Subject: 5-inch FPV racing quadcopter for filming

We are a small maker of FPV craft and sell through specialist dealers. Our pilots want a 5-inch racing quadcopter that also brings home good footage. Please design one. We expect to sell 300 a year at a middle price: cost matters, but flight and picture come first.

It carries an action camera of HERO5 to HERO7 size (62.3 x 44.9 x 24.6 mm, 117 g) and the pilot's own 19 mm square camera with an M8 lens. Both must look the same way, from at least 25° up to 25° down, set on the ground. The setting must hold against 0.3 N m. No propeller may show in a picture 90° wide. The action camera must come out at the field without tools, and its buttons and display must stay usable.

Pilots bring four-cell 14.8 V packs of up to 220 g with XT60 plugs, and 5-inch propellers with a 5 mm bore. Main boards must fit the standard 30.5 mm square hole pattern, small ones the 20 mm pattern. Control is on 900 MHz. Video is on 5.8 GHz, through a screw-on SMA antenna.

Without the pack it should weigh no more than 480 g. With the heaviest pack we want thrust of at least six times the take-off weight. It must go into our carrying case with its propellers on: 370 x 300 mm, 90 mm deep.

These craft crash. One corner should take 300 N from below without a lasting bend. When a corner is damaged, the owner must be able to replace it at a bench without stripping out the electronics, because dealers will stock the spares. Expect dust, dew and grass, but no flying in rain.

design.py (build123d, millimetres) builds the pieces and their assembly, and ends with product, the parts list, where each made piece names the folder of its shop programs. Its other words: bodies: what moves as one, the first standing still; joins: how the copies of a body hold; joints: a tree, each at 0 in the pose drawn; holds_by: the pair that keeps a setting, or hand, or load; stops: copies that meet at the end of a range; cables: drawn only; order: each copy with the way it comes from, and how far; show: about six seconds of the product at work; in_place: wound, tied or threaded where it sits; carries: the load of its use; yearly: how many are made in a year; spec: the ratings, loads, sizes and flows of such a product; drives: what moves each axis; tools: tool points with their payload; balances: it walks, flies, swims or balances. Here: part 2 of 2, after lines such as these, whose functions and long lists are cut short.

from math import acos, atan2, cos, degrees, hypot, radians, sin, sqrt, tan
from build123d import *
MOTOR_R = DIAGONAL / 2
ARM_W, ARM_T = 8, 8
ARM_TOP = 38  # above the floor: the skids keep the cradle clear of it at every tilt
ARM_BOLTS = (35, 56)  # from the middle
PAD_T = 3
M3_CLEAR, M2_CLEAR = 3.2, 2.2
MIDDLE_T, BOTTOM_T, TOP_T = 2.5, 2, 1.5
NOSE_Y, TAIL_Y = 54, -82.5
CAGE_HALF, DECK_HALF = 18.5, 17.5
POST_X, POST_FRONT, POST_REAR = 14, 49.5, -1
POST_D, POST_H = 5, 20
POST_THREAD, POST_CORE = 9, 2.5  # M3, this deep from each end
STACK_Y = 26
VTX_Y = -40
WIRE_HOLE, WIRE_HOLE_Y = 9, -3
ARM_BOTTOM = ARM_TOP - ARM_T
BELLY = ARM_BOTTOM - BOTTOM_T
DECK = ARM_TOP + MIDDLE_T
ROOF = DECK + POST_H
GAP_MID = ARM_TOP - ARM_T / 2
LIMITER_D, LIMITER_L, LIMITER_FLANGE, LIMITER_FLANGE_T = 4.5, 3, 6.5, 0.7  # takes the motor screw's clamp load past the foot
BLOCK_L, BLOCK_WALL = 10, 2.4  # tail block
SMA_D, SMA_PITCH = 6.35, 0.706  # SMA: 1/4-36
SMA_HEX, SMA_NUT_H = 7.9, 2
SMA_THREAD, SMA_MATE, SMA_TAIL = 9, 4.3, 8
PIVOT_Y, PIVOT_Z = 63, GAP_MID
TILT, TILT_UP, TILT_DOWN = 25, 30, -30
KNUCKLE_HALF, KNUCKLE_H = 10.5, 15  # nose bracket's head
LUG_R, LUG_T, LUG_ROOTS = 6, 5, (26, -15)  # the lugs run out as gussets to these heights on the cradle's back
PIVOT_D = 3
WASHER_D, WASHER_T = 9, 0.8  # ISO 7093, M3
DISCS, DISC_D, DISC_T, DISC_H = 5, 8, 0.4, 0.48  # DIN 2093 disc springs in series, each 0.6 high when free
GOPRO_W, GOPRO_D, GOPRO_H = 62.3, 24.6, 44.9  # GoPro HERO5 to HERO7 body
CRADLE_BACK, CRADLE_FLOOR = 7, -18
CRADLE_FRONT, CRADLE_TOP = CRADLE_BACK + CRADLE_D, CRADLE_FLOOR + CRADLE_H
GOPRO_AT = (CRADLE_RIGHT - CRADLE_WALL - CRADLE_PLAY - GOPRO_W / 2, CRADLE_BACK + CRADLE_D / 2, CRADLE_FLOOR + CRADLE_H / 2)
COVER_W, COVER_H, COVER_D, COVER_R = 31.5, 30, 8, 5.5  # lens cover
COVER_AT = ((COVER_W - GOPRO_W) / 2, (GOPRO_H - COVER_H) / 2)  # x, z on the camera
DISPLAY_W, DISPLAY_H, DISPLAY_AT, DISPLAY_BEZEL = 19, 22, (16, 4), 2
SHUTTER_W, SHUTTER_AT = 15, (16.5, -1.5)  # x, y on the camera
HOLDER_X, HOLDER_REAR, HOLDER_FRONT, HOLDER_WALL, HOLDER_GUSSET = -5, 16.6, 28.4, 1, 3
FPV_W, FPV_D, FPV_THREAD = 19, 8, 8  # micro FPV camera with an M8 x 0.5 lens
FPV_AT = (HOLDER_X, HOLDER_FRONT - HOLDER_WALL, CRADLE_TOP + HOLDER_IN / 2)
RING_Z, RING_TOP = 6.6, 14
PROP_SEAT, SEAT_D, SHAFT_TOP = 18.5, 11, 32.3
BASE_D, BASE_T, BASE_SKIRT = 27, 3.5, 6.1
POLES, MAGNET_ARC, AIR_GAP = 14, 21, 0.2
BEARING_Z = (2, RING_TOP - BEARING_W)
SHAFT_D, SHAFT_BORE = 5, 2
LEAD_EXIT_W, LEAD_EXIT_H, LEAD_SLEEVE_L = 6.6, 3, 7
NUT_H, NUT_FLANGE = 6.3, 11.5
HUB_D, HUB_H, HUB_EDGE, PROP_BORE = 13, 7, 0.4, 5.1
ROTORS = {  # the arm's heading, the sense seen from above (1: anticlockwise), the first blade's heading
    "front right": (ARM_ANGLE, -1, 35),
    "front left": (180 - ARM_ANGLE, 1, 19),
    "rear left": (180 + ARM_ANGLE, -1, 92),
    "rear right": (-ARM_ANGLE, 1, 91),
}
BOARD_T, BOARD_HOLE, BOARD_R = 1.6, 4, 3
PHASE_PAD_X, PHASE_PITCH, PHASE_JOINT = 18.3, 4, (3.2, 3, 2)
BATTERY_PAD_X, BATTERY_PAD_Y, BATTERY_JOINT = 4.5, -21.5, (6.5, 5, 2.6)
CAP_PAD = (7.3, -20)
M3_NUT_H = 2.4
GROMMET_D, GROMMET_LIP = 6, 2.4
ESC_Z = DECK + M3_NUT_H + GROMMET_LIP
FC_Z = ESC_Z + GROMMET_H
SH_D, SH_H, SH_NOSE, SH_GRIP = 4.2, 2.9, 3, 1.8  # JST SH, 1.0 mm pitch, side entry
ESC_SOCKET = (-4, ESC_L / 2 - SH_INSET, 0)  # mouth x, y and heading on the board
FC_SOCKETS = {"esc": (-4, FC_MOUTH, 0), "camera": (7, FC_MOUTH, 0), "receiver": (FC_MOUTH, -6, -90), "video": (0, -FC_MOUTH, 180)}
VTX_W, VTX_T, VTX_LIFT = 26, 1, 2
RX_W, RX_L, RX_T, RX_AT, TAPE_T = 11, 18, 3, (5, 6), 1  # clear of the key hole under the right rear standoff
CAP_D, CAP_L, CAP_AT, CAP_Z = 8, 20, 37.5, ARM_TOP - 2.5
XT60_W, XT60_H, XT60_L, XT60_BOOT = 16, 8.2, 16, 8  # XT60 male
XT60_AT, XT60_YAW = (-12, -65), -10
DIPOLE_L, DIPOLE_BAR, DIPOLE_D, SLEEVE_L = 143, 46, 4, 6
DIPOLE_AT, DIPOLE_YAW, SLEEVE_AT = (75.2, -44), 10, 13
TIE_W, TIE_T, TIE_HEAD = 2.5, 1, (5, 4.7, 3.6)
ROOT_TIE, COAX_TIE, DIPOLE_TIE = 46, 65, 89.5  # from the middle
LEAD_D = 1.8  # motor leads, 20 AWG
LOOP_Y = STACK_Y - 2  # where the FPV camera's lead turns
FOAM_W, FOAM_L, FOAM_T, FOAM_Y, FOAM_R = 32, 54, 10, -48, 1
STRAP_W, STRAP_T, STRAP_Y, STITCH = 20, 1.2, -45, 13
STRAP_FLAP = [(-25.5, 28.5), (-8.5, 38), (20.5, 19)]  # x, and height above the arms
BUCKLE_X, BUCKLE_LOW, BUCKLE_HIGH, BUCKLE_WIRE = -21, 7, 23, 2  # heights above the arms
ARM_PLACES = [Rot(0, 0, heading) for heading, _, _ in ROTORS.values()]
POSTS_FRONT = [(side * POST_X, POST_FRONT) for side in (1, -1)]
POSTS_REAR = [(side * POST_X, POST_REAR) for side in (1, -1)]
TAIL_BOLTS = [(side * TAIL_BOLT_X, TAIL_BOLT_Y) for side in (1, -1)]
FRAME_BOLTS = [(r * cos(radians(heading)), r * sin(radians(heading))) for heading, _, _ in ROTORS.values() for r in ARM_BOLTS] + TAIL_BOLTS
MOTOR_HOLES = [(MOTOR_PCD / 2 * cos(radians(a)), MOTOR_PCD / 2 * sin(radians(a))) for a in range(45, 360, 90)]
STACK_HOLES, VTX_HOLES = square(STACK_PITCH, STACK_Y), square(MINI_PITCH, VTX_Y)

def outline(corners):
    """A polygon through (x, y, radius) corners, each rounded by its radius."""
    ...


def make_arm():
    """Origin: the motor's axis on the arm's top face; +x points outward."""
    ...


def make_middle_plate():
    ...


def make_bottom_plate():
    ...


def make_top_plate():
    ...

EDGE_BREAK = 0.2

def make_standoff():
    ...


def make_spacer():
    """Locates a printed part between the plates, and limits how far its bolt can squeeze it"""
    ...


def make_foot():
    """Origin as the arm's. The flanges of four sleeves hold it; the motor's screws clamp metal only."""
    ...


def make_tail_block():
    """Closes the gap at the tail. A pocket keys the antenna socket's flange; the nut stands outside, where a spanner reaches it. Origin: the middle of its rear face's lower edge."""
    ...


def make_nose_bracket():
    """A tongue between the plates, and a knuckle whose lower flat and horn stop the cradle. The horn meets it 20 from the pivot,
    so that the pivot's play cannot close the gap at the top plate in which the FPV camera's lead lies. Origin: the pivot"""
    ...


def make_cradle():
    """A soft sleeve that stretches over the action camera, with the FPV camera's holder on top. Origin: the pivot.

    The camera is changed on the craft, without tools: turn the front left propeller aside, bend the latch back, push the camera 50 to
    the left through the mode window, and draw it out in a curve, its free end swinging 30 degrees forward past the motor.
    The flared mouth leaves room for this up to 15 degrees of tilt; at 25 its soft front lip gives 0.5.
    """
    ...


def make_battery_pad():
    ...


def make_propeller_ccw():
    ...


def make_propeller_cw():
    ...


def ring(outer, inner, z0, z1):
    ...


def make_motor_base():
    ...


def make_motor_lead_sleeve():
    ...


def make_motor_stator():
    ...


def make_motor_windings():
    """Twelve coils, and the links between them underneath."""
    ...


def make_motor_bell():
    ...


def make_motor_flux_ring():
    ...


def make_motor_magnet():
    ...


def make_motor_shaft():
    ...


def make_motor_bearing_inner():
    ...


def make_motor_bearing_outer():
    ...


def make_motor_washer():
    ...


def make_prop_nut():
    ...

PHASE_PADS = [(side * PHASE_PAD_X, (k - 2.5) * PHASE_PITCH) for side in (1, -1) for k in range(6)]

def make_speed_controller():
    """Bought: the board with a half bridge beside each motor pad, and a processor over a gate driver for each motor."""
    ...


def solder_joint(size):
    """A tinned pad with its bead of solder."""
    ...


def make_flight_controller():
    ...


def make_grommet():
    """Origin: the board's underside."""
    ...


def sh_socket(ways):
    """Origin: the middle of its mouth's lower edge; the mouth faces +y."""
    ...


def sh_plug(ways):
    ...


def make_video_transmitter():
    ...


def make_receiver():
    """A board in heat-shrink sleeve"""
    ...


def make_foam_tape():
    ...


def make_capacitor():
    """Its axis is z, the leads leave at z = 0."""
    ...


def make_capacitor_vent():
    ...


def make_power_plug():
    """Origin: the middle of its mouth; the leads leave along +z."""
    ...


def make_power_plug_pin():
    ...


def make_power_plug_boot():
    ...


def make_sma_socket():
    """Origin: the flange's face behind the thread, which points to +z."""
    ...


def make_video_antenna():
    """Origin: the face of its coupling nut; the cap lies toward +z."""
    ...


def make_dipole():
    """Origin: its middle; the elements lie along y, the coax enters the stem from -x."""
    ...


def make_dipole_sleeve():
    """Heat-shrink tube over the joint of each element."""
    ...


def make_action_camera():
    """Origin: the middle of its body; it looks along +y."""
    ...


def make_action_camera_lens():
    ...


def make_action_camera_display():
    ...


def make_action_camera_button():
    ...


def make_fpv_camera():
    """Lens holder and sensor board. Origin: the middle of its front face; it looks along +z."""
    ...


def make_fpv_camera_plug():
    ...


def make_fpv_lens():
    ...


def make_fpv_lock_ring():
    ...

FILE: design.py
# ================================================================ Strap and ties (bought)
def make_strap():
    """From the buckle round the middle plate, over the parked plug, through the buckle and back on itself. Origin: on the arms' top level."""
    t, eye = STRAP_T / 2, BUCKLE_WIRE / 2 + STRAP_T / 2
    over_plug = MIDDLE_T + FOAM_T + XT60_H + t
    edge, under = DECK_HALF + t + 0.03, -t - 0.03
    path = [(BUCKLE_X + 0.8, BUCKLE_LOW - eye), (-edge, MIDDLE_T + 0.4), (-edge, under), (edge, under), (edge, MIDDLE_T + 1), (edge + 3, 12), (14.5, over_plug - 0.5), (5, over_plug + 2.5), (-1, over_plug),
            (BUCKLE_X - eye - 2.2, over_plug), *STRAP_FLAP]
    (x0, z0), (x1, z1) = STRAP_FLAP[:2]
    slope = Vector(x1 - x0, 0, z1 - z0).normalized()
    patch = Plane(((x0 + x1) / 2, 0, (z0 + z1) / 2), x_dir=slope, z_dir=(-slope.Z, 0, slope.X)).offset(t)
    with BuildPart() as strap:
        with BuildSketch(Plane.XZ):
            with BuildLine():
                FilletPolyline(path, radius=[1, 0.65, 0.65, 3, 8, 10, 8, 5, 2.5, 3, 5])
                offset(amount=t, side=Side.BOTH)
            make_face()
            with Locations((BUCKLE_X, BUCKLE_LOW)):  # the sewn eye
                Circle(eye + t)
                Circle(eye - t, mode=Mode.SUBTRACT)
        extrude(amount=STRAP_W / 2, both=True)
        with BuildSketch(patch):  # box stitch
            Rectangle(STITCH, STITCH)
            Rectangle(STITCH - 1, STITCH - 1, mode=Mode.SUBTRACT)
            for angle in (45, -45):
                Rectangle(1.35 * STITCH, 0.5, rotation=angle)
        extrude(amount=-0.3, mode=Mode.SUBTRACT)
    return strap.part


def make_strap_buckle():
    with BuildPart() as buckle:
        with BuildLine(Plane.YZ) as path:
            half_w, half_h = STRAP_W / 2 + BUCKLE_WIRE, (BUCKLE_HIGH - BUCKLE_LOW) / 2
            FilletPolyline((-half_w, -half_h), (half_w, -half_h), (half_w, half_h), (-half_w, half_h), radius=1.6, close=True)
        with BuildSketch(Plane.XZ):
            with Locations((0, -half_h)):
                Circle(BUCKLE_WIRE / 2)
        sweep(path=path.wire())
    return buckle.part


def cable_tie(bundle, head):
    """A tie drawn tight round a bundle, given across the arm and up from its top; head: its place and the way it stands out."""
    with BuildPart() as tie:
        with BuildSketch(Plane.YZ):
            add(outline(bundle))
            offset(amount=TIE_T)
            add(outline(bundle), mode=Mode.SUBTRACT)
        extrude(amount=TIE_W / 2, both=True)
        with BuildSketch(Plane((0, *head[0]), x_dir=(1, 0, 0), z_dir=(0, *head[1]))):
            RectangleRounded(TIE_HEAD[1], TIE_HEAD[0], 1)
        extrude(amount=TIE_HEAD[2])
        with BuildSketch(Plane((0, *head[0]), x_dir=(1, 0, 0), z_dir=(0, *head[1])).offset(TIE_HEAD[2])):
            Rectangle(TIE_W + 0.6, 2 * TIE_T)
        extrude(amount=-1.5, mode=Mode.SUBTRACT)
    return tie.part


EDGE, UNDER = ARM_W / 2, -ARM_T - BOTTOM_T
OVER_FINGER = [(EDGE, MIDDLE_T, 0), (3, MIDDLE_T + LEAD_D + 0.3, 1), (-3, MIDDLE_T + LEAD_D + 0.3, 1), (-EDGE, MIDDLE_T, 0)]
OVER_ARM = [(EDGE, 1.5, 0), (3, LEAD_D + 1.4, 1), (-3, LEAD_D + 1.4, 1), (-EDGE, 1.5, 0)]


def make_root_tie():
    return cable_tie([(-EDGE, UNDER, 0), (EDGE, UNDER, 0), *OVER_FINGER], ((2.5, UNDER - 0.2), (0, -1)))


def make_capacitor_tie():
    far, z = -EDGE - CAP_D, CAP_Z - ARM_TOP
    loop = [(-EDGE, UNDER, 0), (EDGE, UNDER, 0), *OVER_FINGER[:3], (far, z + CAP_D / 2 + 0.4, CAP_D / 2), (far, z - CAP_D / 2, CAP_D / 2)]
    return cable_tie(loop, ((EDGE + 0.2, -7.5), (1, 0)))


def make_coax_tie():
    return cable_tie([(-EDGE - 1.4, -ARM_T, 0.5), (EDGE, -ARM_T, 0), *OVER_ARM[:3], (-EDGE - 1.4, 0, 1)], ((-EDGE - 1.6, -2.5), (-1, 0)))


def make_dipole_tie():
    low = -ARM_T - DIPOLE_D
    return cable_tie([(-EDGE, low, 1.5), (EDGE + 2.2, low, 1.5), (EDGE + 2.2, -ARM_T, 1), *OVER_ARM], ((-EDGE - 0.2, -9), (-1, 0)))


# ================================================================ Standard fasteners (bought)
def screw(d, length, head_d, head_h, key, crown):
    """Origin: the middle of the face that bears on the work. crown: the rounding of the head's rim."""
    with BuildPart() as part:
        with BuildSketch(Plane.XZ):
            tip = [(0, -length, 0), (0.38 * d, -length, 0), (d / 2, -length + 0.12 * d, 0), (d / 2, 0, 0)]
            add(outline([*tip, (head_d / 2, 0, 0), (head_d / 2, head_h, crown), (0, head_h, 0)]))
        revolve(axis=Axis.Z)
        with BuildSketch(Plane.XY.offset(head_h)):
            RegularPolygon(key / 2, 6, major_radius=False)
        extrude(amount=-0.6 * head_h, mode=Mode.SUBTRACT)
    return part.part


def button_screw(length):
    """ISO 7380, M3."""
    with BuildPart() as part:
        with BuildSketch(Plane.XZ):
            with BuildLine():
                Polyline((1.3, 1.65), (0, 1.65), (0, -length), (1.15, -length), (1.5, -length + 0.35), (1.5, 0), (2.85, 0), (2.85, 0.25))
                RadiusArc((2.85, 0.25), (1.3, 1.65), -3)
            make_face()
        revolve(axis=Axis.Z)
        with BuildSketch(Plane.XY.offset(1.65)):
            RegularPolygon(2 / 2, 6, major_radius=False)
        extrude(amount=-1.1, mode=Mode.SUBTRACT)
    return part.part


def nut(d, flats, height, collar=0):
    with BuildPart() as part:
        with BuildSketch():
            RegularPolygon(flats / 2, 6, major_radius=False)
        extrude(amount=height)
        if collar:
            with Locations((0, 0, height)):
                Cone(0.47 * flats, 0.4 * flats, collar, align=(Align.CENTER, Align.CENTER, Align.MIN))
        Hole(d / 2)
    return part.part


def make_foot_sleeve():
    """Origin: the end that bears on the arm."""
    with BuildPart() as sleeve:
        add(ring(LIMITER_D, M3_CLEAR, -LIMITER_L, 0))
        chamfer(sleeve.edges().group_by(Axis.Z)[-1].sort_by(SortBy.RADIUS)[-1], EDGE_BREAK)
        add(ring(LIMITER_FLANGE, M3_CLEAR, -LIMITER_L - LIMITER_FLANGE_T, -LIMITER_L))
    return sleeve.part


def make_disc_spring():
    """At its working height. Origin: its middle; the outer edge is the lower one."""
    with BuildPart() as disc:
        with BuildSketch(Plane.XZ):
            Polygon((DISC_D / 2, -DISC_H / 2), (DISC_D / 2, DISC_T - DISC_H / 2), (M3_CLEAR / 2, DISC_H / 2), (M3_CLEAR / 2, DISC_H / 2 - DISC_T), align=None)
        revolve(axis=Axis.Z)
    return disc.part


# ================================================================ Where things stand
FLIP = Rot(180, 0, 0)
AHEAD, ASTERN = Rot(-90, 0, 0), Rot(90, 0, 0)  # turn a piece's z forward or aft
ARMS = dict(zip(ROTORS, ARM_PLACES))
MOTORS = [place * Pos(MOTOR_R, 0, ARM_TOP) for place in ARM_PLACES]
BELLS = [Pos(motor.position) * Rot(0, 0, blade) for motor, (_, _, blade) in zip(MOTORS, ROTORS.values())]
SENSES = [sense for _, sense, _ in ROTORS.values()]
PIVOT = Pos(0, PIVOT_Y, PIVOT_Z)
CLUSTER = PIVOT * Rot(TILT, 0, 0)
GOPRO = CLUSTER * Pos(GOPRO_AT)
FPV = CLUSTER * Pos(FPV_AT) * AHEAD
CLAMP_X = KNUCKLE_HALF + LUG_T
SPRING_SEAT = CLUSTER * Pos(CLAMP_X + WASHER_T, 0, 0) * Rot(0, 90, 0)
ESC, FC = Pos(0, STACK_Y, ESC_Z), Pos(0, STACK_Y, FC_Z)
on_board = lambda board, socket: board * Pos(socket[0], socket[1], BOARD_T) * Rot(0, 0, socket[2])
WIDE_SOCKETS = [on_board(ESC, ESC_SOCKET), on_board(FC, FC_SOCKETS["esc"])]
SMALL_SOCKETS = [on_board(FC, FC_SOCKETS[name]) for name in ("camera", "receiver")]
VIDEO_SOCKET = on_board(FC, FC_SOCKETS["video"])  # five ways, one of them empty: it carries the battery's voltage, and takes no 5 V plug
VTX = Pos(0, VTX_Y, ARM_BOTTOM + VTX_LIFT)
RX = Pos(*RX_AT, ARM_BOTTOM + TAPE_T)
CAPACITOR = ARMS["rear left"] * Pos(CAP_AT, -(ARM_W + CAP_D) / 2, CAP_Z) * Rot(0, 90, 0)
XT60 = Pos(*XT60_AT, DECK + FOAM_T + XT60_H / 2) * Rot(0, 0, XT60_YAW) * AHEAD
DIPOLE = Pos(*DIPOLE_AT, ARM_BOTTOM - DIPOLE_D / 2) * Rot(0, 0, DIPOLE_YAW)
SMA = Pos(0, TAIL_Y + BLOCK_WALL, GAP_MID) * ASTERN


# ================================================================ Wiring
def spot(place, x=0, y=0, z=0):
    return (place * Pos(x, y, z)).position


def lead(d, finish, points, on_cluster=0):
    """A wire through these points; the last on_cluster of them tilt with the cameras."""
    points = [Vector(p) for p in points]
    ways = [((b - p).normalized() if b != p else Vector()) + ((p - a).normalized() if a != p else Vector()) for a, p, b in zip([points[0], *points], points, [*points[1:], points[-1]])]
    bodies = ["frame"] * (len(points) - on_cluster) + ["camera cluster"] * on_cluster
    return {"d": d, "finish": finish, "through": [[body, [round(v, 2) for v in p], [round(v, 3) for v in way.normalized()]] for body, p, way in zip(bodies, points, ways)]}


def motor_leads():
    """Three from each stator, along the top of its arm, to the speed controller's edge pads."""
    leads, rest = [], LEAD_D / 2 + 0.1
    for place in ARM_PLACES:
        tip = spot(place, 1)
        side, end = (1 if tip.X > 0 else -1), (1 if tip.Y > 0 else -1)
        for k in range(3):
            across = side * end * (k - 1) * LEAD_D
            run = [(MOTOR_R - 8.5, 2.2), (MOTOR_R - 12, LEAD_EXIT_H / 2), (MOTOR_R - 19, LEAD_EXIT_H / 2), (DIPOLE_TIE, rest + 0.4), (76, rest + 0.2), (COAX_TIE, rest + 1.2), (ARM_BOLTS[1], MIDDLE_T + 2.7), (ROOT_TIE, MIDDLE_T + rest + 0.1)]
            points = [spot(place, r, across, ARM_TOP + z) for r, z in run]
            pad = spot(ESC, side * PHASE_PAD_X, (k + 0.5) * PHASE_PITCH if end > 0 else -(k + 0.5) * PHASE_PITCH, BOARD_T + LEAD_D / 2)
            if end > 0:
                points += [spot(place, 38.5, 1.5 * across + side * 2, DECK + 3.4), pad + Vector(side * 5, -0.5, -0.3), pad]
            else:
                swing = 28.5 - 2 * k
                points += [spot(place, ARM_BOLTS[0] + 1.5, across + side * 2, DECK + 3), Vector(side * swing, -2, DECK + 4), Vector(side * swing, pad.Y - 6, pad.Z - 0.3), pad + Vector(side * 2.5, -0.6, 0), pad]
            leads.append(lead(LEAD_D, "black silicone", points))
    return leads


def supply_leads():
    """Battery leads from the plug, and the capacitor's leads, to the speed controller's rear tabs."""
    leads = []
    for side, finish in ((1, "red silicone"), (-1, "black silicone")):
        pad = spot(ESC, side * BATTERY_PAD_X, BATTERY_PAD_Y, BOARD_T + 1.75)
        cup = lambda z: spot(XT60, side * 3.6, 0, XT60_L + XT60_BOOT + z)
        leads.append(lead(3.5, finish, [cup(0), cup(5), (1 + side * 3.5, -20, ARM_TOP + 17), (side * BATTERY_PAD_X, -4, pad.Z + 1), pad]))
        low, tap = ESC_Z - 0.7 - (side > 0) * 1.6, spot(ESC, side * CAP_PAD[0], CAP_PAD[1], -0.7)
        leads.append(lead(1.4, "yellow silicone", [spot(CAPACITOR, -side * 1.75), spot(CAPACITOR, -side * 1.75, -0.5, -4), (-24, -1.5, low - 1), (-15, tap.Y - 1.5, low), (tap.X - 3, tap.Y - 0.5, low), tap]))
    return leads


def signal_leads():
    leads, d = [], 0.8
    way = lambda socket, k, ways, out=0: spot(socket, (ways - 1) / 2 - k, SH_GRIP + out, SH_H / 2)
    for k, colour in enumerate(("red", "black", "yellow", "green", "white", "white", "white", "white")):
        low, high = way(WIDE_SOCKETS[0], k, 8), way(WIDE_SOCKETS[1], k, 8)
        leads.append(lead(d, colour + " silicone", [low, low + Vector(0, 0.5, 0), (low + high) / 2 + Vector(0, 4.4, 0), high + Vector(0, 2, 0), high]))
    camera, receiver = SMALL_SOCKETS
    for k, colour in enumerate(("red", "black", "yellow", "orange")):
        n, z = 1.5 - k, ROOF - 1.6
        plug = lambda out: spot(FPV, n, -4.5, -FPV_D - 4.5 - out)
        # a loop under the top plate pays out the 23 mm that the lowest tilt takes
        loop = [(2, POST_FRONT + 1 + n, z - 2.4), (-3 - n, POST_FRONT - 4, z - 0.6), (-3 - n, LOOP_Y + 5, z), (2, LOOP_Y - n, z), (7 + n, LOOP_Y + 5, z), (7.5 + n, POST_FRONT, z + 0.4)]
        leads.append(lead(d, colour + " silicone", [way(camera, k, 4), way(camera, k, 4, 1), *loop, (7.5 + n, NOSE_Y + 1.5, ROOF - 0.6), spot(CLUSTER, 8 + n, CRADLE_BACK - 1, CRADLE_TOP + 1.5), spot(CLUSTER, 3 + n, 6, CRADLE_TOP + 9), plug(3), plug(0)], 4))
    for k, colour in enumerate(("red", "black", "yellow", "white")):
        n = 1.5 - k
        leads.append(lead(d, colour + " silicone", [way(receiver, k, 4), way(receiver, k, 4, 1), (25 - n, 14, FC_Z + 2.5), (24, 4 + n, ESC_Z + 3), (23, n, ARM_TOP - 1), (19, 3 + n, GAP_MID - 1), spot(RX, RX_W / 2 + 2, n, RX_T / 2), spot(RX, RX_W / 2, n, RX_T / 2)]))
        leads.append(lead(d, colour + " silicone", [way(VIDEO_SOCKET, k, 5), way(VIDEO_SOCKET, k, 5, 2), (-n, WIRE_HOLE_Y + 1, ESC_Z + 3), (-n, WIRE_HOLE_Y, ARM_TOP + 1), (-n, WIRE_HOLE_Y - 6, GAP_MID), spot(VTX, -n, VTX_W / 2 + 2, VTX_T + 0.6), spot(VTX, -n, VTX_W / 2 - 2, VTX_T + d / 2)]))
    return leads


def aerial_leads():
    arm, beside = ARMS["rear right"], -EDGE - 0.7
    stem = lambda out: spot(DIPOLE, -10 - out)
    return [
        lead(1.2, "black plastic", [spot(RX, 0, -RX_L / 2, RX_T / 2), spot(RX, 0.5, -RX_L / 2 - 5, RX_T / 2), spot(arm, 29, -7, GAP_MID), spot(arm, ROOT_TIE, beside - 1.2, GAP_MID), spot(arm, COAX_TIE, beside, GAP_MID - 2), stem(4), stem(0)]),
        lead(1.8, "black plastic", [spot(VTX, 0, -VTX_W / 2, VTX_T + 1.4), spot(VTX, 0, -VTX_W / 2 - 5, VTX_T + 1.5), spot(SMA, 0, 0, -SMA_TAIL - 4), spot(SMA, 0, 0, -SMA_TAIL)]),
    ]


# ================================================================ The product
def copies(name, count, first=1):
    return [f"{name}-{k}" for k in range(first, first + count)]


def share(n, parts):
    """The copies that belong to the n-th of the four motors."""
    return [copy for name, count in parts.items() for copy in copies(name, count, n * count + 1)]


def thread(male, d, pitch, z0, z1, x=0, y=0):
    return {"male": male, "d": d, "pitch": pitch, "from": [x, y, z0], "to": [x, y, z1]}


def bought(name, material, finish, grams, **more):
    return {"bought": name, "material": material, "finish": finish, "grams": grams, **more}


def put(names, way=None, travel=30):
    return {"put": [names] if isinstance(names, str) else names, **({"from": list(way), "travel": travel} if way else {})}


UP, DOWN, LEFT, RIGHT, FORE, AFT = (0, 0, 1), (0, 0, -1), (-1, 0, 0), (1, 0, 0), (0, 1, 0), (0, -1, 0)
VIEW = (0, cos(radians(TILT)), sin(radians(TILT)))
FRAME_SHEET = "aluminium 7075-T6"
PRINTED = "PA12"
SOFT = "TPU"
CONTROLLER = "four-in-one brushless speed controller, 30.5 mm holes, 9 to 26 V, 45 A a motor, 55 A burst, with current and temperature limits"
MOTOR = "brushless outrunner motor 2207, 1950 KV, 14.8 V 40 A, shaft 5"
ACTION_CAMERA = "action camera, GoPro HERO7 size, with its own battery"
FPV_CAMERA = "micro FPV camera 19 x 19, 5 V 0.6 W"
PLUG, STRAP, TIE = "XT60 male plug, 60 A, 180 A burst", "hook-and-loop battery strap 20 x 200 with buckle", "cable tie 2.5 x 100, nylon, 80 N"
CAN, AERIAL = "electrolytic capacitor 470 uF 35 V, low ESR, 8 x 20", "900 MHz T dipole antenna with coax"
STILL = {"Motor base": 1, "Motor stator": 1, "Motor windings": 1, "Motor lead sleeve": 1, "Motor bearing outer ring": 2}
TURNING = {"Motor shaft": 1, "Motor bell": 1, "Motor flux ring": 1, "Motor magnet": POLES, "Motor bearing inner ring": 2, "Motor washer": 1, "Motor end screw": 1}
PROPELLERS = ["Propeller CW-1", "Propeller CCW-1", "Propeller CW-2", "Propeller CCW-2"]
ACTION_CAMERA_PARTS = ["Action camera-1", "Action camera lens-1", "Action camera display-1", "Action camera button-1"]
ROTOR_NAMES = [name + " rotor" for name in ROTORS]
spin = lambda turns: {name: sense * 360 * turns for name, sense in zip(ROTOR_NAMES, SENSES)}

product = {
    "name": "FPV quadcopter",
    "yearly": 300,
    "pieces": {
        "Bottom plate": {"folder": "bottom_plate", "material": FRAME_SHEET, "finish": "black anodised"},
        "Middle plate": {"folder": "middle_plate", "material": FRAME_SHEET, "finish": "black anodised"},
        "Top plate": {"folder": "top_plate", "material": FRAME_SHEET, "finish": "black anodised"},
        "Arm": {"folder": "arm", "material": FRAME_SHEET, "finish": "black anodised"},
        "Standoff": {"folder": "standoff", "material": "aluminium 6061-T6", "finish": "black anodised", "threads": [thread(False, 3, 0.5, 0, POST_THREAD), thread(False, 3, 0.5, POST_H, POST_H - POST_THREAD)]},
        "Spacer": {"folder": "spacer", "material": "aluminium 6061-T6", "finish": "black anodised"},
        "Foot": {"folder": "foot", "material": SOFT, "finish": "#1b1b1c plastic"},
        "Tail block": {"folder": "tail_block", "material": PRINTED, "finish": "#1b1b1c plastic"},
        "Nose bracket": {"folder": "nose_bracket", "material": PRINTED, "finish": "#1b1b1c plastic"},
        "Cradle": {"folder": "cradle", "material": SOFT, "finish": "#1f2022 plastic"},
        "Battery pad": {"folder": "battery_pad", "material": "foam", "finish": "#5b5b59 plastic"},
        "Flight controller": {"folder": "flight_controller", "material": "FR4", "finish": "black plastic"},

        "Motor base": bought(MOTOR, "aluminium 7075", "black anodised", 4.6, threads=[thread(False, 3, 0.5, 0, BASE_T, x, y) for x, y in MOTOR_HOLES]),
        "Motor stator": bought(MOTOR, "silicon steel", "dark grey paint", 7.6),
        "Motor windings": bought(MOTOR, "copper", "copper", 4.4),
        "Motor lead sleeve": bought(MOTOR, "heat-shrink tube", "black plastic", 0.04),
        "Motor bearing outer ring": bought(MOTOR, "bearing steel", "steel", 0.7),
        "Motor bearing inner ring": bought(MOTOR, "bearing steel", "steel", 0.3),
        "Motor shaft": bought(MOTOR, "titanium", "stainless steel", 1.8, threads=[thread(True, SHAFT_D, 0.8, PROP_SEAT + 5, SHAFT_TOP)]),
        "Motor bell": bought(MOTOR, "aluminium 7075", "chrome", 1.9),
        "Motor flux ring": bought(MOTOR, "steel", "#eadfc4 paint", 4.6),
        "Motor magnet": bought(MOTOR, "neodymium", "nickel", 0.36),
        "Motor washer": bought(MOTOR, "brass", "brass", 0.1),
        "Motor end screw": bought(MOTOR, "steel", "blackened steel", 0.2),
        "Propeller CW": bought("three-blade propeller 5 x 4.5, clockwise, bore 5, balanced", "PC", "#4a74e8 plastic", 4),
        "Propeller CCW": bought("three-blade propeller 5 x 4.5, anticlockwise, bore 5, balanced", "PC", "#4a74e8 plastic", 4),
        "Prop nut": bought("flanged nylon-insert lock nut M5, aluminium", "aluminium 7075", "black anodised", 0.7, threads=[thread(False, SHAFT_D, 0.8, 0, NUT_H)]),

        # Every screw that has no lock nut goes in with medium thread locker.
        "Frame nut": {"bought": "ISO4032 M3", "finish": "stainless steel"},
        "Frame bolt": {"bought": "ISO7380 M3x16", "finish": "stainless steel"},
        "Nose screw": {"bought": "ISO7380 M3x20", "finish": "stainless steel"},
        "Standoff screw": {"bought": "ISO7380 M3x8", "finish": "stainless steel"},
        "Top screw": {"bought": "ISO7380 M3x8", "finish": "stainless steel"},  # enters the standoff by 6.5
        "Motor screw": {"bought": "ISO7380 M3x10", "finish": "blackened steel"},  # enters the motor's base by 3.3, and stops 1.6 short of the windings
        "Foot sleeve": bought("flanged compression limiter M3, 3.2 x 4.5 x 3, flange 6.5 x 0.7", "aluminium 6061", "aluminium", 0.1),
        "Stack screw": {"bought": "ISO7380 M3x22", "finish": "blackened steel"},
        "Stack nut": {"bought": "ISO4032 M3", "finish": "blackened steel"},
        "Stack lock nut": {"bought": "ISO10511 M3", "finish": "blackened steel"},  # run down only until it touches the grommet
        "Transmitter screw": {"bought": "ISO4762 M2x8", "finish": "blackened steel"},
        "Transmitter nut": {"bought": "ISO10511 M2"},
        "Transmitter spacer": bought("nylon spacer M2 x 2, outside 4", "PA6", "white plastic", 0.02),
        "Pivot bolt": {"bought": "ISO4762 M3x40", "finish": "stainless steel"},
        "Pivot washer": bought("large washer ISO 7093, 3.2 x 9 x 0.8", "steel", "blackened steel", 0.35),
        "Pivot spring": bought("disc spring DIN 2093, 8 x 3.2 x 0.4, free height 0.6, 186 N", "stainless spring steel", "stainless steel", 0.13, flexible=True),
        # The nut goes two turns past snug: 150 N, from 0.6 of travel in the discs and 0.35 in the lugs. With a friction of 0.5 the lugs hold 0.63 N m,
        # and 0.43 after 30 K of cooling and 0.2 of creep, against 0.28 at full thrust.
        "Pivot nut": {"bought": "ISO10511 M3"},

        "Speed controller": bought(CONTROLLER, "FR4", "black plastic", 11),
        "Speed controller motor pad": bought(CONTROLLER, "tin", "chrome", 0.1),
        "Speed controller supply pad": bought(CONTROLLER, "tin", "chrome", 0.4),
        "Grommet": bought("M3 anti-vibration grommet for a 4 mm hole", "silicone", "#3f8fcf silicone", 0.12),
        "Eight way socket": bought("JST SH socket SM08B-SRSS-TB, 1 A", "PA6", "white plastic", 0.2),
        "Eight way plug": bought("JST SH plug SHR-08V-S, 1 A", "PA6", "white plastic", 0.1),
        "Four way socket": bought("JST SH socket SM04B-SRSS-TB, 1 A", "PA6", "white plastic", 0.1),
        "Four way plug": bought("JST SH plug SHR-04V-S, 1 A", "PA6", "white plastic", 0.05),
        "Five way socket": bought("JST SH socket SM05B-SRSS-TB, 1 A", "PA6", "white plastic", 0.12),
        "Five way plug": bought("JST SH plug SHR-05V-S, 1 A", "PA6", "white plastic", 0.06),
        "Video transmitter": bought("5.8 GHz video transmitter module, 20 x 20 holes, 7 to 26 V, 200 mW", "FR4", "nickel", 5),
        "Receiver": bought("900 MHz radio receiver module, 5 V 0.3 W", "FR4", "black plastic", 1.2),
        "Foam tape": bought("double-sided foam tape pad 9 x 16 x 1", "foam", "grey plastic", 0.05),
        "SMA socket": bought("SMA panel socket with two-hole flange and MMCX pigtail, 50 ohm", "brass", "gold", 3, threads=[thread(True, SMA_D, SMA_PITCH, 0, SMA_THREAD)]),
        "SMA nut": bought("SMA bulkhead nut 1/4-36", "brass", "gold", 0.4, threads=[thread(False, SMA_D, SMA_PITCH, 0, SMA_NUT_H)]),
        "Video antenna": bought("5.8 GHz stubby antenna, SMA, circularly polarised", "PC", "#0c0c0e plastic", 5, threads=[thread(False, SMA_D, SMA_PITCH, 0, SMA_MATE)]),
        "Dipole": bought(AERIAL, "TPU", "#1b1b1c plastic", 3.2),
        "Dipole sleeve": bought(AERIAL, "heat-shrink tube", "#e0474c plastic", 0.05),
        "Capacitor": bought(CAN, "aluminium", "#15171c plastic", 1.9),
        "Capacitor vent": bought(CAN, "aluminium", "aluminium", 0.02),
        "Power plug": bought(PLUG, "PA6", "#f0b429 plastic", 1.6),
        "Power plug pin": bought(PLUG, "brass", "gold", 0.45),
        "Power plug boot": bought(PLUG, "PA6", "black plastic", 0.5),
        "Strap": bought(STRAP, "fabric", "#202124 fabric", 4, flexible=True),
        "Strap buckle": bought(STRAP, "steel", "chrome", 1.9),
        "Root tie": bought(TIE, "pa66", "black plastic", 0.2, flexible=True),
        "Capacitor tie": bought(TIE, "pa66", "black plastic", 0.2, flexible=True),
        "Coax tie": bought(TIE, "pa66", "black plastic", 0.2, flexible=True),
        "Dipole tie": bought(TIE, "pa66", "black plastic", 0.2, flexible=True),

        "Action camera": bought(ACTION_CAMERA, "PC", "#3c3e42 plastic", 112),
        "Action camera lens": bought(ACTION_CAMERA, "glass", "#0a0c09 plastic", 4),
        "Action camera display": bought(ACTION_CAMERA, "glass", "#35342e plastic", 0.6),
        "Action camera button": bought(ACTION_CAMERA, "rubber", "#454347 plastic", 0.4),
        "FPV camera": bought(FPV_CAMERA, "ABS", "black plastic", 3.2, threads=[thread(False, FPV_THREAD, 0.5, -6, 0)]),
        "FPV camera plug": bought(FPV_CAMERA, "PA6", "white plastic", 0.2),
        "FPV lens": bought("M8 board lens, 2.1 mm", "glass", "#101014 plastic", 1.8, threads=[thread(True, FPV_THREAD, 0.5, -5, 4)]),
        "FPV lock ring": bought("M8 x 0.5 lens lock ring", "aluminium", "#f07820 paint", 0.5, threads=[thread(False, FPV_THREAD, 0.5, HOLDER_WALL, HOLDER_WALL + 2.2)]),
    },
    "bodies": {
        "frame": ["Bottom plate-1"],
        **{name: [*share(n, TURNING), PROPELLERS[n], f"Prop nut-{n + 1}"] for n, name in enumerate(ROTOR_NAMES)},
        "camera cluster": ["Cradle-1", "Pivot bolt-1", *copies("Pivot washer", 2), *copies("Pivot spring", DISCS), "Pivot nut-1", *ACTION_CAMERA_PARTS, "FPV camera-1", "FPV camera plug-1", "FPV lens-1", "FPV lock ring-1"],
    },
    "joins": [
        ["Eight way socket-1", "Speed controller-1", "solder"],
        *[[copy, "Flight controller-1", "solder"] for copy in ["Eight way socket-2", *copies("Four way socket", 2), "Five way socket-1"]],
        *[[f"{size} way plug-{k + 1}", f"{size} way socket-{k + 1}", "press"] for size, count in (("Eight", 2), ("Four", 2), ("Five", 1)) for k in range(count)],
        ["Foam tape-1", "Bottom plate-1", "glue"], ["Receiver-1", "Foam tape-1", "glue"], ["Battery pad-1", "Middle plate-1", "glue"],
        ["Strap-1", "Middle plate-1", "tie"],  # drawn through its buckle and closed by hook and loop
        ["Power plug-1", "Battery pad-1", "rests"],  # parked under the strap while no pack is fitted
        ["Root tie-1", "Arm-1", "tie"], ["Root tie-2", "Arm-2", "tie"], ["Root tie-3", "Arm-4", "tie"], ["Coax tie-1", "Arm-4", "tie"],
        ["Capacitor tie-1", "Arm-3", "tie"], ["Capacitor tie-1", "Capacitor-1", "tie"], ["Dipole tie-1", "Arm-4", "tie"], ["Dipole tie-1", "Dipole-1", "tie"],
        ["Action camera-1", "Cradle-1", "snap"],
        *[[copy, "Action camera-1", "glue"] for copy in ACTION_CAMERA_PARTS[1:]],  # sealed in by the camera's maker; the button moves
    ],
    "joints": [
        *[{"name": name, "type": "hinge", "on": "frame", "moves": name, "at": list(spot(motor, z=RING_Z)), "axis": UP} for name, motor in zip(ROTOR_NAMES, MOTORS)],
        {"name": "tilt", "type": "hinge", "on": "frame", "moves": "camera cluster", "at": [0, PIVOT_Y, PIVOT_Z], "axis": RIGHT, "range": [TILT_DOWN - TILT, TILT_UP - TILT],
         "holds_by": ["Cradle-1", "Nose bracket-1"]},
    ],
    "stops": [{"joint": "tilt", "at": end - TILT, "between": ["Cradle-1", "Nose bracket-1"]} for end in (TILT_DOWN, TILT_UP)],
    # Direct drive: 1950 rpm/V gives 4.9 mN m/A, so 0.19 N m at 40 A, and 28,900 rpm unloaded at 14.8 V.
    # Each propeller then gives about 12 N at 24,500 rpm and 29 A, or 14.5 N at 36 A on a fresh pack; hovering takes 8 A in all.
    "drives": [{"joint": name, "by": [f"Motor stator-{n + 1}", f"Motor flux ring-{n + 1}"], "rated": 0.1, "peak": 0.19, "speed": 173000, "brake": False} for n, name in enumerate(ROTOR_NAMES)],
    "tools": [{"on": "Battery pad-1", "at": [0, FOAM_Y, DECK + FOAM_T], "payload_kg": 0.22}],  # the flight pack
    "carries": [{"on": ["Battery pad-1"], "newtons": 17}],  # the pack in a full-throttle climb
    "balances": True,
    # Rails
    #   VBAT  14.8 V (16.8 full), 8 A in a hover, 160 A for seconds: four-cell pack -> XT60 -> red and black leads -> speed controller; capacitor on the same tabs
    #         Each channel is rated 45 A, against 20 A at a motor's rated torque and 40 A at its peak, and cuts its power back when it runs hot
    #   VBAT  0.6 A: speed controller -> eight-way harness -> flight controller -> five-way plug -> video transmitter
    #   5 V   1 A: step-down converter on the flight controller -> FPV camera, receiver, and through a diode its 3.3 V regulator, which USB can feed too
    #   3.3 V: a regulator on each board -> processors, gyro, barometer, video overlay, current amplifier
    #   There is no fuse, as on all such craft: the speed controller limits its current, and the flight controller warns the pilot of a low pack. The action camera has its own cell
    # Drivers and inputs
    #   Each motor: three half bridges of the speed controller, three leads along its arm; back-EMF comes back on the same leads. No brake, no encoder
    #   Four throttle signals, telemetry and current reading: eight-way harness
    #   FPV camera: video input, four-way harness. Receiver: serial port, four-way harness; coax to the dipole
    #   Video transmitter: overlay output and control, four wires in a five-way plug; pigtail to the SMA socket
    #   Stop: the radio's arming switch or a lost signal stops all four motors; pulling the XT60 isolates the craft
    "cables": motor_leads() + supply_leads() + signal_leads() + aerial_leads(),
    "order": [
        put("Bottom plate-1"),
        put(copies("Transmitter screw", 4), DOWN, 10),
        put(copies("Transmitter spacer", 4), UP, 10),
        put("Video transmitter-1", UP, 10),
        put(copies("Transmitter nut", 4), UP, 10),
        put("Foam tape-1", UP, 10),
        put("Receiver-1", UP, 10),
        put(copies("Arm", 4), UP),
        {"group": "tail", "steps": [put("Tail block-1"), put("SMA socket-1", FORE), put("SMA nut-1", AFT)]},
        put("@tail", UP),
        put("Nose bracket-1", UP),
        put(copies("Spacer", 4), UP),
        {"group": "deck", "steps": [put("Middle plate-1"), put(copies("Stack screw", 4) + copies("Standoff screw", 2), DOWN), put(copies("Stack nut", 4) + copies("Standoff", 2, 3), UP)]},
        put("@deck", UP),
        put(copies("Frame bolt", len(FRAME_BOLTS)), UP),
        put(copies("Frame nut", len(FRAME_BOLTS)), DOWN, 10),
        put(copies("Nose screw", 2), DOWN),
        put(copies("Standoff", 2), UP),
        put(copies("Foot", 4), DOWN),
        put(copies("Foot sleeve", 16), DOWN),
        *[put(share(n, STILL) + share(n, TURNING), UP) for n in range(4)],
        put(copies("Motor screw", 16), DOWN),
        {"group": "power stage", "steps": [put(["Speed controller-1", *copies("Speed controller motor pad", len(PHASE_PADS)), *copies("Speed controller supply pad", 2)]), put("Eight way socket-1", UP, 10), put(copies("Grommet", 4), UP, 10)]},
        put("@power stage", UP),
        {"group": "controller", "steps": [put("Flight controller-1"), put(["Eight way socket-2", *copies("Four way socket", 2), "Five way socket-1"], UP, 10), put(copies("Grommet", 4, 5), UP, 10)]},
        put("@controller", UP),
        put(copies("Stack lock nut", 4), UP),
        put([*copies("Eight way plug", 2), "Four way plug-1"], FORE, 2 * SH_NOSE),
        put("Four way plug-2", RIGHT, 10),
        put("Five way plug-1", AFT, 10),
        put("Top plate-1", UP),
        put(copies("Top screw", 4), UP),
        {"group": "cameras", "steps": [
            put("Cradle-1"),
            put(["FPV camera-1", "FPV camera plug-1"], [-v for v in VIEW]),
            {"group": "lens", "steps": [put("FPV lens-1"), put("FPV lock ring-1", [-v for v in VIEW], 15)]},
            put("@lens", VIEW),
            put(ACTION_CAMERA_PARTS, LEFT, 75),
        ]},
        put("@cameras", FORE, 50),
        put("Pivot washer-1", LEFT, 10),
        put("Pivot bolt-1", LEFT, 45),
        put("Pivot washer-2", RIGHT, 10),
        *[put(copy, RIGHT, 10) for copy in copies("Pivot spring", DISCS)],
        put("Pivot nut-1", RIGHT, 10),
        put(["Capacitor-1", "Capacitor vent-1"], UP),
        put(["Dipole-1", *copies("Dipole sleeve", 2)], DOWN, 10),
        {"put": [*copies("Root tie", 3), "Capacitor tie-1", "Coax tie-1", "Dipole tie-1"], "in_place": "tied"},
        put("Video antenna-1", AFT),
        put("Battery pad-1", UP),
        put(["Power plug-1", *copies("Power plug pin", 2), "Power plug boot-1"], UP),
        put("Strap buckle-1", LEFT, 10),
        {"put": ["Strap-1"], "in_place": "threaded"},
        put(PROPELLERS, UP),
        put(copies("Prop nut", 4), UP),
    ],
    "show": [
        {"move": {"tilt": TILT_DOWN - TILT + 15}, "seconds": 1},
        {"move": {"tilt": TILT_UP - TILT}, "seconds": 1},
        {"move": {**spin(1), "tilt": 0}, "seconds": 1},
        {"move": spin(9), "seconds": 3, "steady": True},
    ],
    "spec": {"grams": 480, "volts": 14.8, "loads": [{"joint": "tilt", "newton_metres": 0.3}]},
}

if __name__ == "__main__":
    arm, foot, standoff, spacer, grommet = make_arm(), make_foot(), make_standoff(), make_spacer(), make_grommet()
    base, stator, windings, lead_sleeve = make_motor_base(), make_motor_stator(), make_motor_windings(), make_motor_lead_sleeve()
    bell, flux_ring, magnet, shaft = make_motor_bell(), make_motor_flux_ring(), make_motor_magnet(), make_motor_shaft()

    inner_ring, outer_ring, motor_washer = make_motor_bearing_inner(), make_motor_bearing_outer(), make_motor_washer()
    ccw, cw, prop_nut = make_propeller_ccw(), make_propeller_cw(), make_prop_nut()
    foot_sleeve, disc, motor_pad, supply_pad = make_foot_sleeve(), make_disc_spring(), solder_joint(PHASE_JOINT), solder_joint(BATTERY_JOINT)
    m3 = {length: button_screw(length) for length in (8, 10, 16, 20, 22)}
    end_screw, vtx_screw, pivot_bolt = screw(2, 4, 4.5, 1, 1.5, 0.4), screw(2, 8, 3.8, 2, 1.5, 0.2), screw(PIVOT_D, 40, 5.5, 3, 2.5, 0.3)
    m3_nut, m2_nut, lock_nut, sma_nut = nut(3, 5.5, M3_NUT_H), nut(2, 4, 1.6, 0.6), nut(3, 5.5, M3_NUT_H, 1.6), nut(SMA_D, SMA_HEX, SMA_NUT_H)
    washer, vtx_spacer = ring(WASHER_D, M3_CLEAR, 0, WASHER_T), ring(4, M2_CLEAR, 0, VTX_LIFT)
    wide_socket, wide_plug, small_socket, small_plug = sh_socket(8), sh_plug(8), sh_socket(4), sh_plug(4)
    root_tie, sleeve, pin = make_root_tie(), make_dipole_sleeve(), make_power_plug_pin()

    assembly = Compound(children=[
        Pos(0, 0, BELLY) * make_bottom_plate(),  # Bottom plate-1
        Pos(0, 0, ARM_TOP) * make_middle_plate(),  # Middle plate-1
        Pos(0, 0, ROOF) * make_top_plate(),  # Top plate-1
        *[motor * arm for motor in MOTORS],  # Arm
        *[motor * foot for motor in MOTORS],  # Foot
        *[Pos(x, y, DECK) * standoff for x, y in POSTS_FRONT + POSTS_REAR],  # Standoff
        *[Pos(x, y, ARM_BOTTOM) * spacer for x, y in POSTS_FRONT + TAIL_BOLTS],  # Spacer
        Pos(0, TAIL_Y, ARM_BOTTOM) * make_tail_block(),  # Tail block-1
        PIVOT * make_nose_bracket(),  # Nose bracket-1
        *[Pos(x, y, BELLY) * FLIP * m3_nut for x, y in FRAME_BOLTS],  # Frame nut
        *[Pos(x, y, DECK) * m3[16] for x, y in FRAME_BOLTS],  # Frame bolt
        *[Pos(x, y, BELLY) * FLIP * m3[20] for x, y in POSTS_FRONT],  # Nose screw
        *[Pos(x, y, ARM_TOP) * FLIP * m3[8] for x, y in POSTS_REAR],  # Standoff screw
        *[Pos(x, y, ROOF + TOP_T) * m3[8] for x, y in POSTS_FRONT + POSTS_REAR],  # Top screw
        *[motor * Pos(x, y, -PAD_T) * foot_sleeve for motor in MOTORS for x, y in MOTOR_HOLES],  # Foot sleeve
        *[motor * Pos(x, y, -PAD_T - LIMITER_L - LIMITER_FLANGE_T) * FLIP * m3[10] for motor in MOTORS for x, y in MOTOR_HOLES],  # Motor screw

        *[motor * base for motor in MOTORS],  # Motor base
        *[motor * stator for motor in MOTORS],  # Motor stator
        *[motor * windings for motor in MOTORS],  # Motor windings
        *[motor * lead_sleeve for motor in MOTORS],  # Motor lead sleeve
        *[motor * Pos(0, 0, z) * outer_ring for motor in MOTORS for z in BEARING_Z],  # Motor bearing outer ring
        *[rotor * Pos(0, 0, z) * inner_ring for rotor in BELLS for z in BEARING_Z],  # Motor bearing inner ring
        *[rotor * shaft for rotor in BELLS],  # Motor shaft
        *[rotor * bell for rotor in BELLS],  # Motor bell
        *[rotor * flux_ring for rotor in BELLS],  # Motor flux ring
        *[rotor * Rot(0, 0, k * 360 / POLES) * magnet for rotor in BELLS for k in range(POLES)],  # Motor magnet
        *[rotor * motor_washer for rotor in BELLS],  # Motor washer
        *[rotor * Pos(0, 0, BEARING_Z[0] - 0.5) * FLIP * end_screw for rotor in BELLS],  # Motor end screw
        *[rotor * Pos(0, 0, PROP_SEAT) * cw for rotor, sense in zip(BELLS, SENSES) if sense < 0],  # Propeller CW
        *[rotor * Pos(0, 0, PROP_SEAT) * ccw for rotor, sense in zip(BELLS, SENSES) if sense > 0],  # Propeller CCW
        *[rotor * Pos(0, 0, PROP_SEAT + HUB_H) * prop_nut for rotor in BELLS],  # Prop nut

        *[Pos(x, y, ARM_TOP) * FLIP * m3[22] for x, y in STACK_HOLES],  # Stack screw
        *[Pos(x, y, DECK) * m3_nut for x, y in STACK_HOLES],  # Stack nut
        *[Pos(x, y, FC_Z + BOARD_T + GROMMET_LIP) * lock_nut for x, y in STACK_HOLES],  # Stack lock nut
        *[Pos(x, y, z) * grommet for z in (ESC_Z, FC_Z) for x, y in STACK_HOLES],  # Grommet
        ESC * make_speed_controller(),  # Speed controller-1
        *[ESC * Pos(x, y, BOARD_T) * motor_pad for x, y in PHASE_PADS],  # Speed controller motor pad
        *[ESC * Pos(side * BATTERY_PAD_X, BATTERY_PAD_Y, BOARD_T) * supply_pad for side in (1, -1)],  # Speed controller supply pad
        FC * make_flight_controller(),  # Flight controller-1
        *[place * wide_socket for place in WIDE_SOCKETS],  # Eight way socket
        *[place * wide_plug for place in WIDE_SOCKETS],  # Eight way plug
        *[place * small_socket for place in SMALL_SOCKETS],  # Four way socket
        *[place * small_plug for place in SMALL_SOCKETS],  # Four way plug
        VIDEO_SOCKET * sh_socket(5),  # Five way socket-1
        VIDEO_SOCKET * sh_plug(5),  # Five way plug-1
        VTX * make_video_transmitter(),  # Video transmitter-1
        *[Pos(x, y, BELLY) * FLIP * vtx_screw for x, y in VTX_HOLES],  # Transmitter screw
        *[Pos(x, y, ARM_BOTTOM) * vtx_spacer for x, y in VTX_HOLES],  # Transmitter spacer
        *[Pos(x, y, ARM_BOTTOM + VTX_LIFT + VTX_T) * m2_nut for x, y in VTX_HOLES],  # Transmitter nut
        Pos(*RX_AT, ARM_BOTTOM) * make_foam_tape(),  # Foam tape-1
        RX * make_receiver(),  # Receiver-1
        SMA * make_sma_socket(),  # SMA socket-1
        SMA * Pos(0, 0, BLOCK_WALL) * sma_nut,  # SMA nut-1
        SMA * Pos(0, 0, SMA_THREAD - SMA_MATE) * make_video_antenna(),  # Video antenna-1
        DIPOLE * make_dipole(),  # Dipole-1
        *[DIPOLE * Pos(0, side * SLEEVE_AT, 0) * AHEAD * sleeve for side in (1, -1)],  # Dipole sleeve
        CAPACITOR * make_capacitor(),  # Capacitor-1
        CAPACITOR * make_capacitor_vent(),  # Capacitor vent-1
        XT60 * make_power_plug(),  # Power plug-1
        *[XT60 * Pos(side * 3.6, 0, 0) * pin for side in (1, -1)],  # Power plug pin
        XT60 * make_power_plug_boot(),  # Power plug boot-1
        Pos(0, FOAM_Y, DECK) * make_battery_pad(),  # Battery pad-1
        Pos(0, STRAP_Y, ARM_TOP) * make_strap(),  # Strap-1
        Pos(BUCKLE_X, STRAP_Y, ARM_TOP + (BUCKLE_LOW + BUCKLE_HIGH) / 2) * make_strap_buckle(),  # Strap buckle-1
        *[ARMS[name] * Pos(ROOT_TIE, 0, ARM_TOP) * root_tie for name in ("front right", "front left", "rear right")],  # Root tie
        ARMS["rear left"] * Pos(ROOT_TIE, 0, ARM_TOP) * make_capacitor_tie(),  # Capacitor tie-1
        ARMS["rear right"] * Pos(COAX_TIE, 0, ARM_TOP) * make_coax_tie(),  # Coax tie-1
        ARMS["rear right"] * Pos(DIPOLE_TIE, 0, ARM_TOP) * make_dipole_tie(),  # Dipole tie-1

        CLUSTER * make_cradle(),  # Cradle-1
        CLUSTER * Pos(-CLAMP_X - WASHER_T, 0, 0) * Rot(0, -90, 0) * pivot_bolt,  # Pivot bolt-1
        *[CLUSTER * Pos(side * CLAMP_X, 0, 0) * Rot(0, side * 90, 0) * washer for side in (-1, 1)],  # Pivot washer
        *[SPRING_SEAT * Pos(0, 0, (k + 0.5) * DISC_H) * Rot(180 * k, 0, 0) * disc for k in range(DISCS)],  # Pivot spring
        SPRING_SEAT * Pos(0, 0, DISCS * DISC_H) * lock_nut,  # Pivot nut-1
        GOPRO * make_action_camera(),  # Action camera-1
        GOPRO * Pos(COVER_AT[0], GOPRO_D / 2 + COVER_D - 3, COVER_AT[1]) * AHEAD * make_action_camera_lens(),  # Action camera lens-1
        GOPRO * Pos(DISPLAY_AT[0], GOPRO_D / 2 - 0.6, DISPLAY_AT[1]) * AHEAD * make_action_camera_display(),  # Action camera display-1
        GOPRO * Pos(*SHUTTER_AT, GOPRO_H / 2 - 1) * make_action_camera_button(),  # Action camera button-1
        FPV * make_fpv_camera(),  # FPV camera-1
        FPV * make_fpv_camera_plug(),  # FPV camera plug-1
        FPV * make_fpv_lens(),  # FPV lens-1
        FPV * make_fpv_lock_ring(),  # FPV lock ring-1
    ])
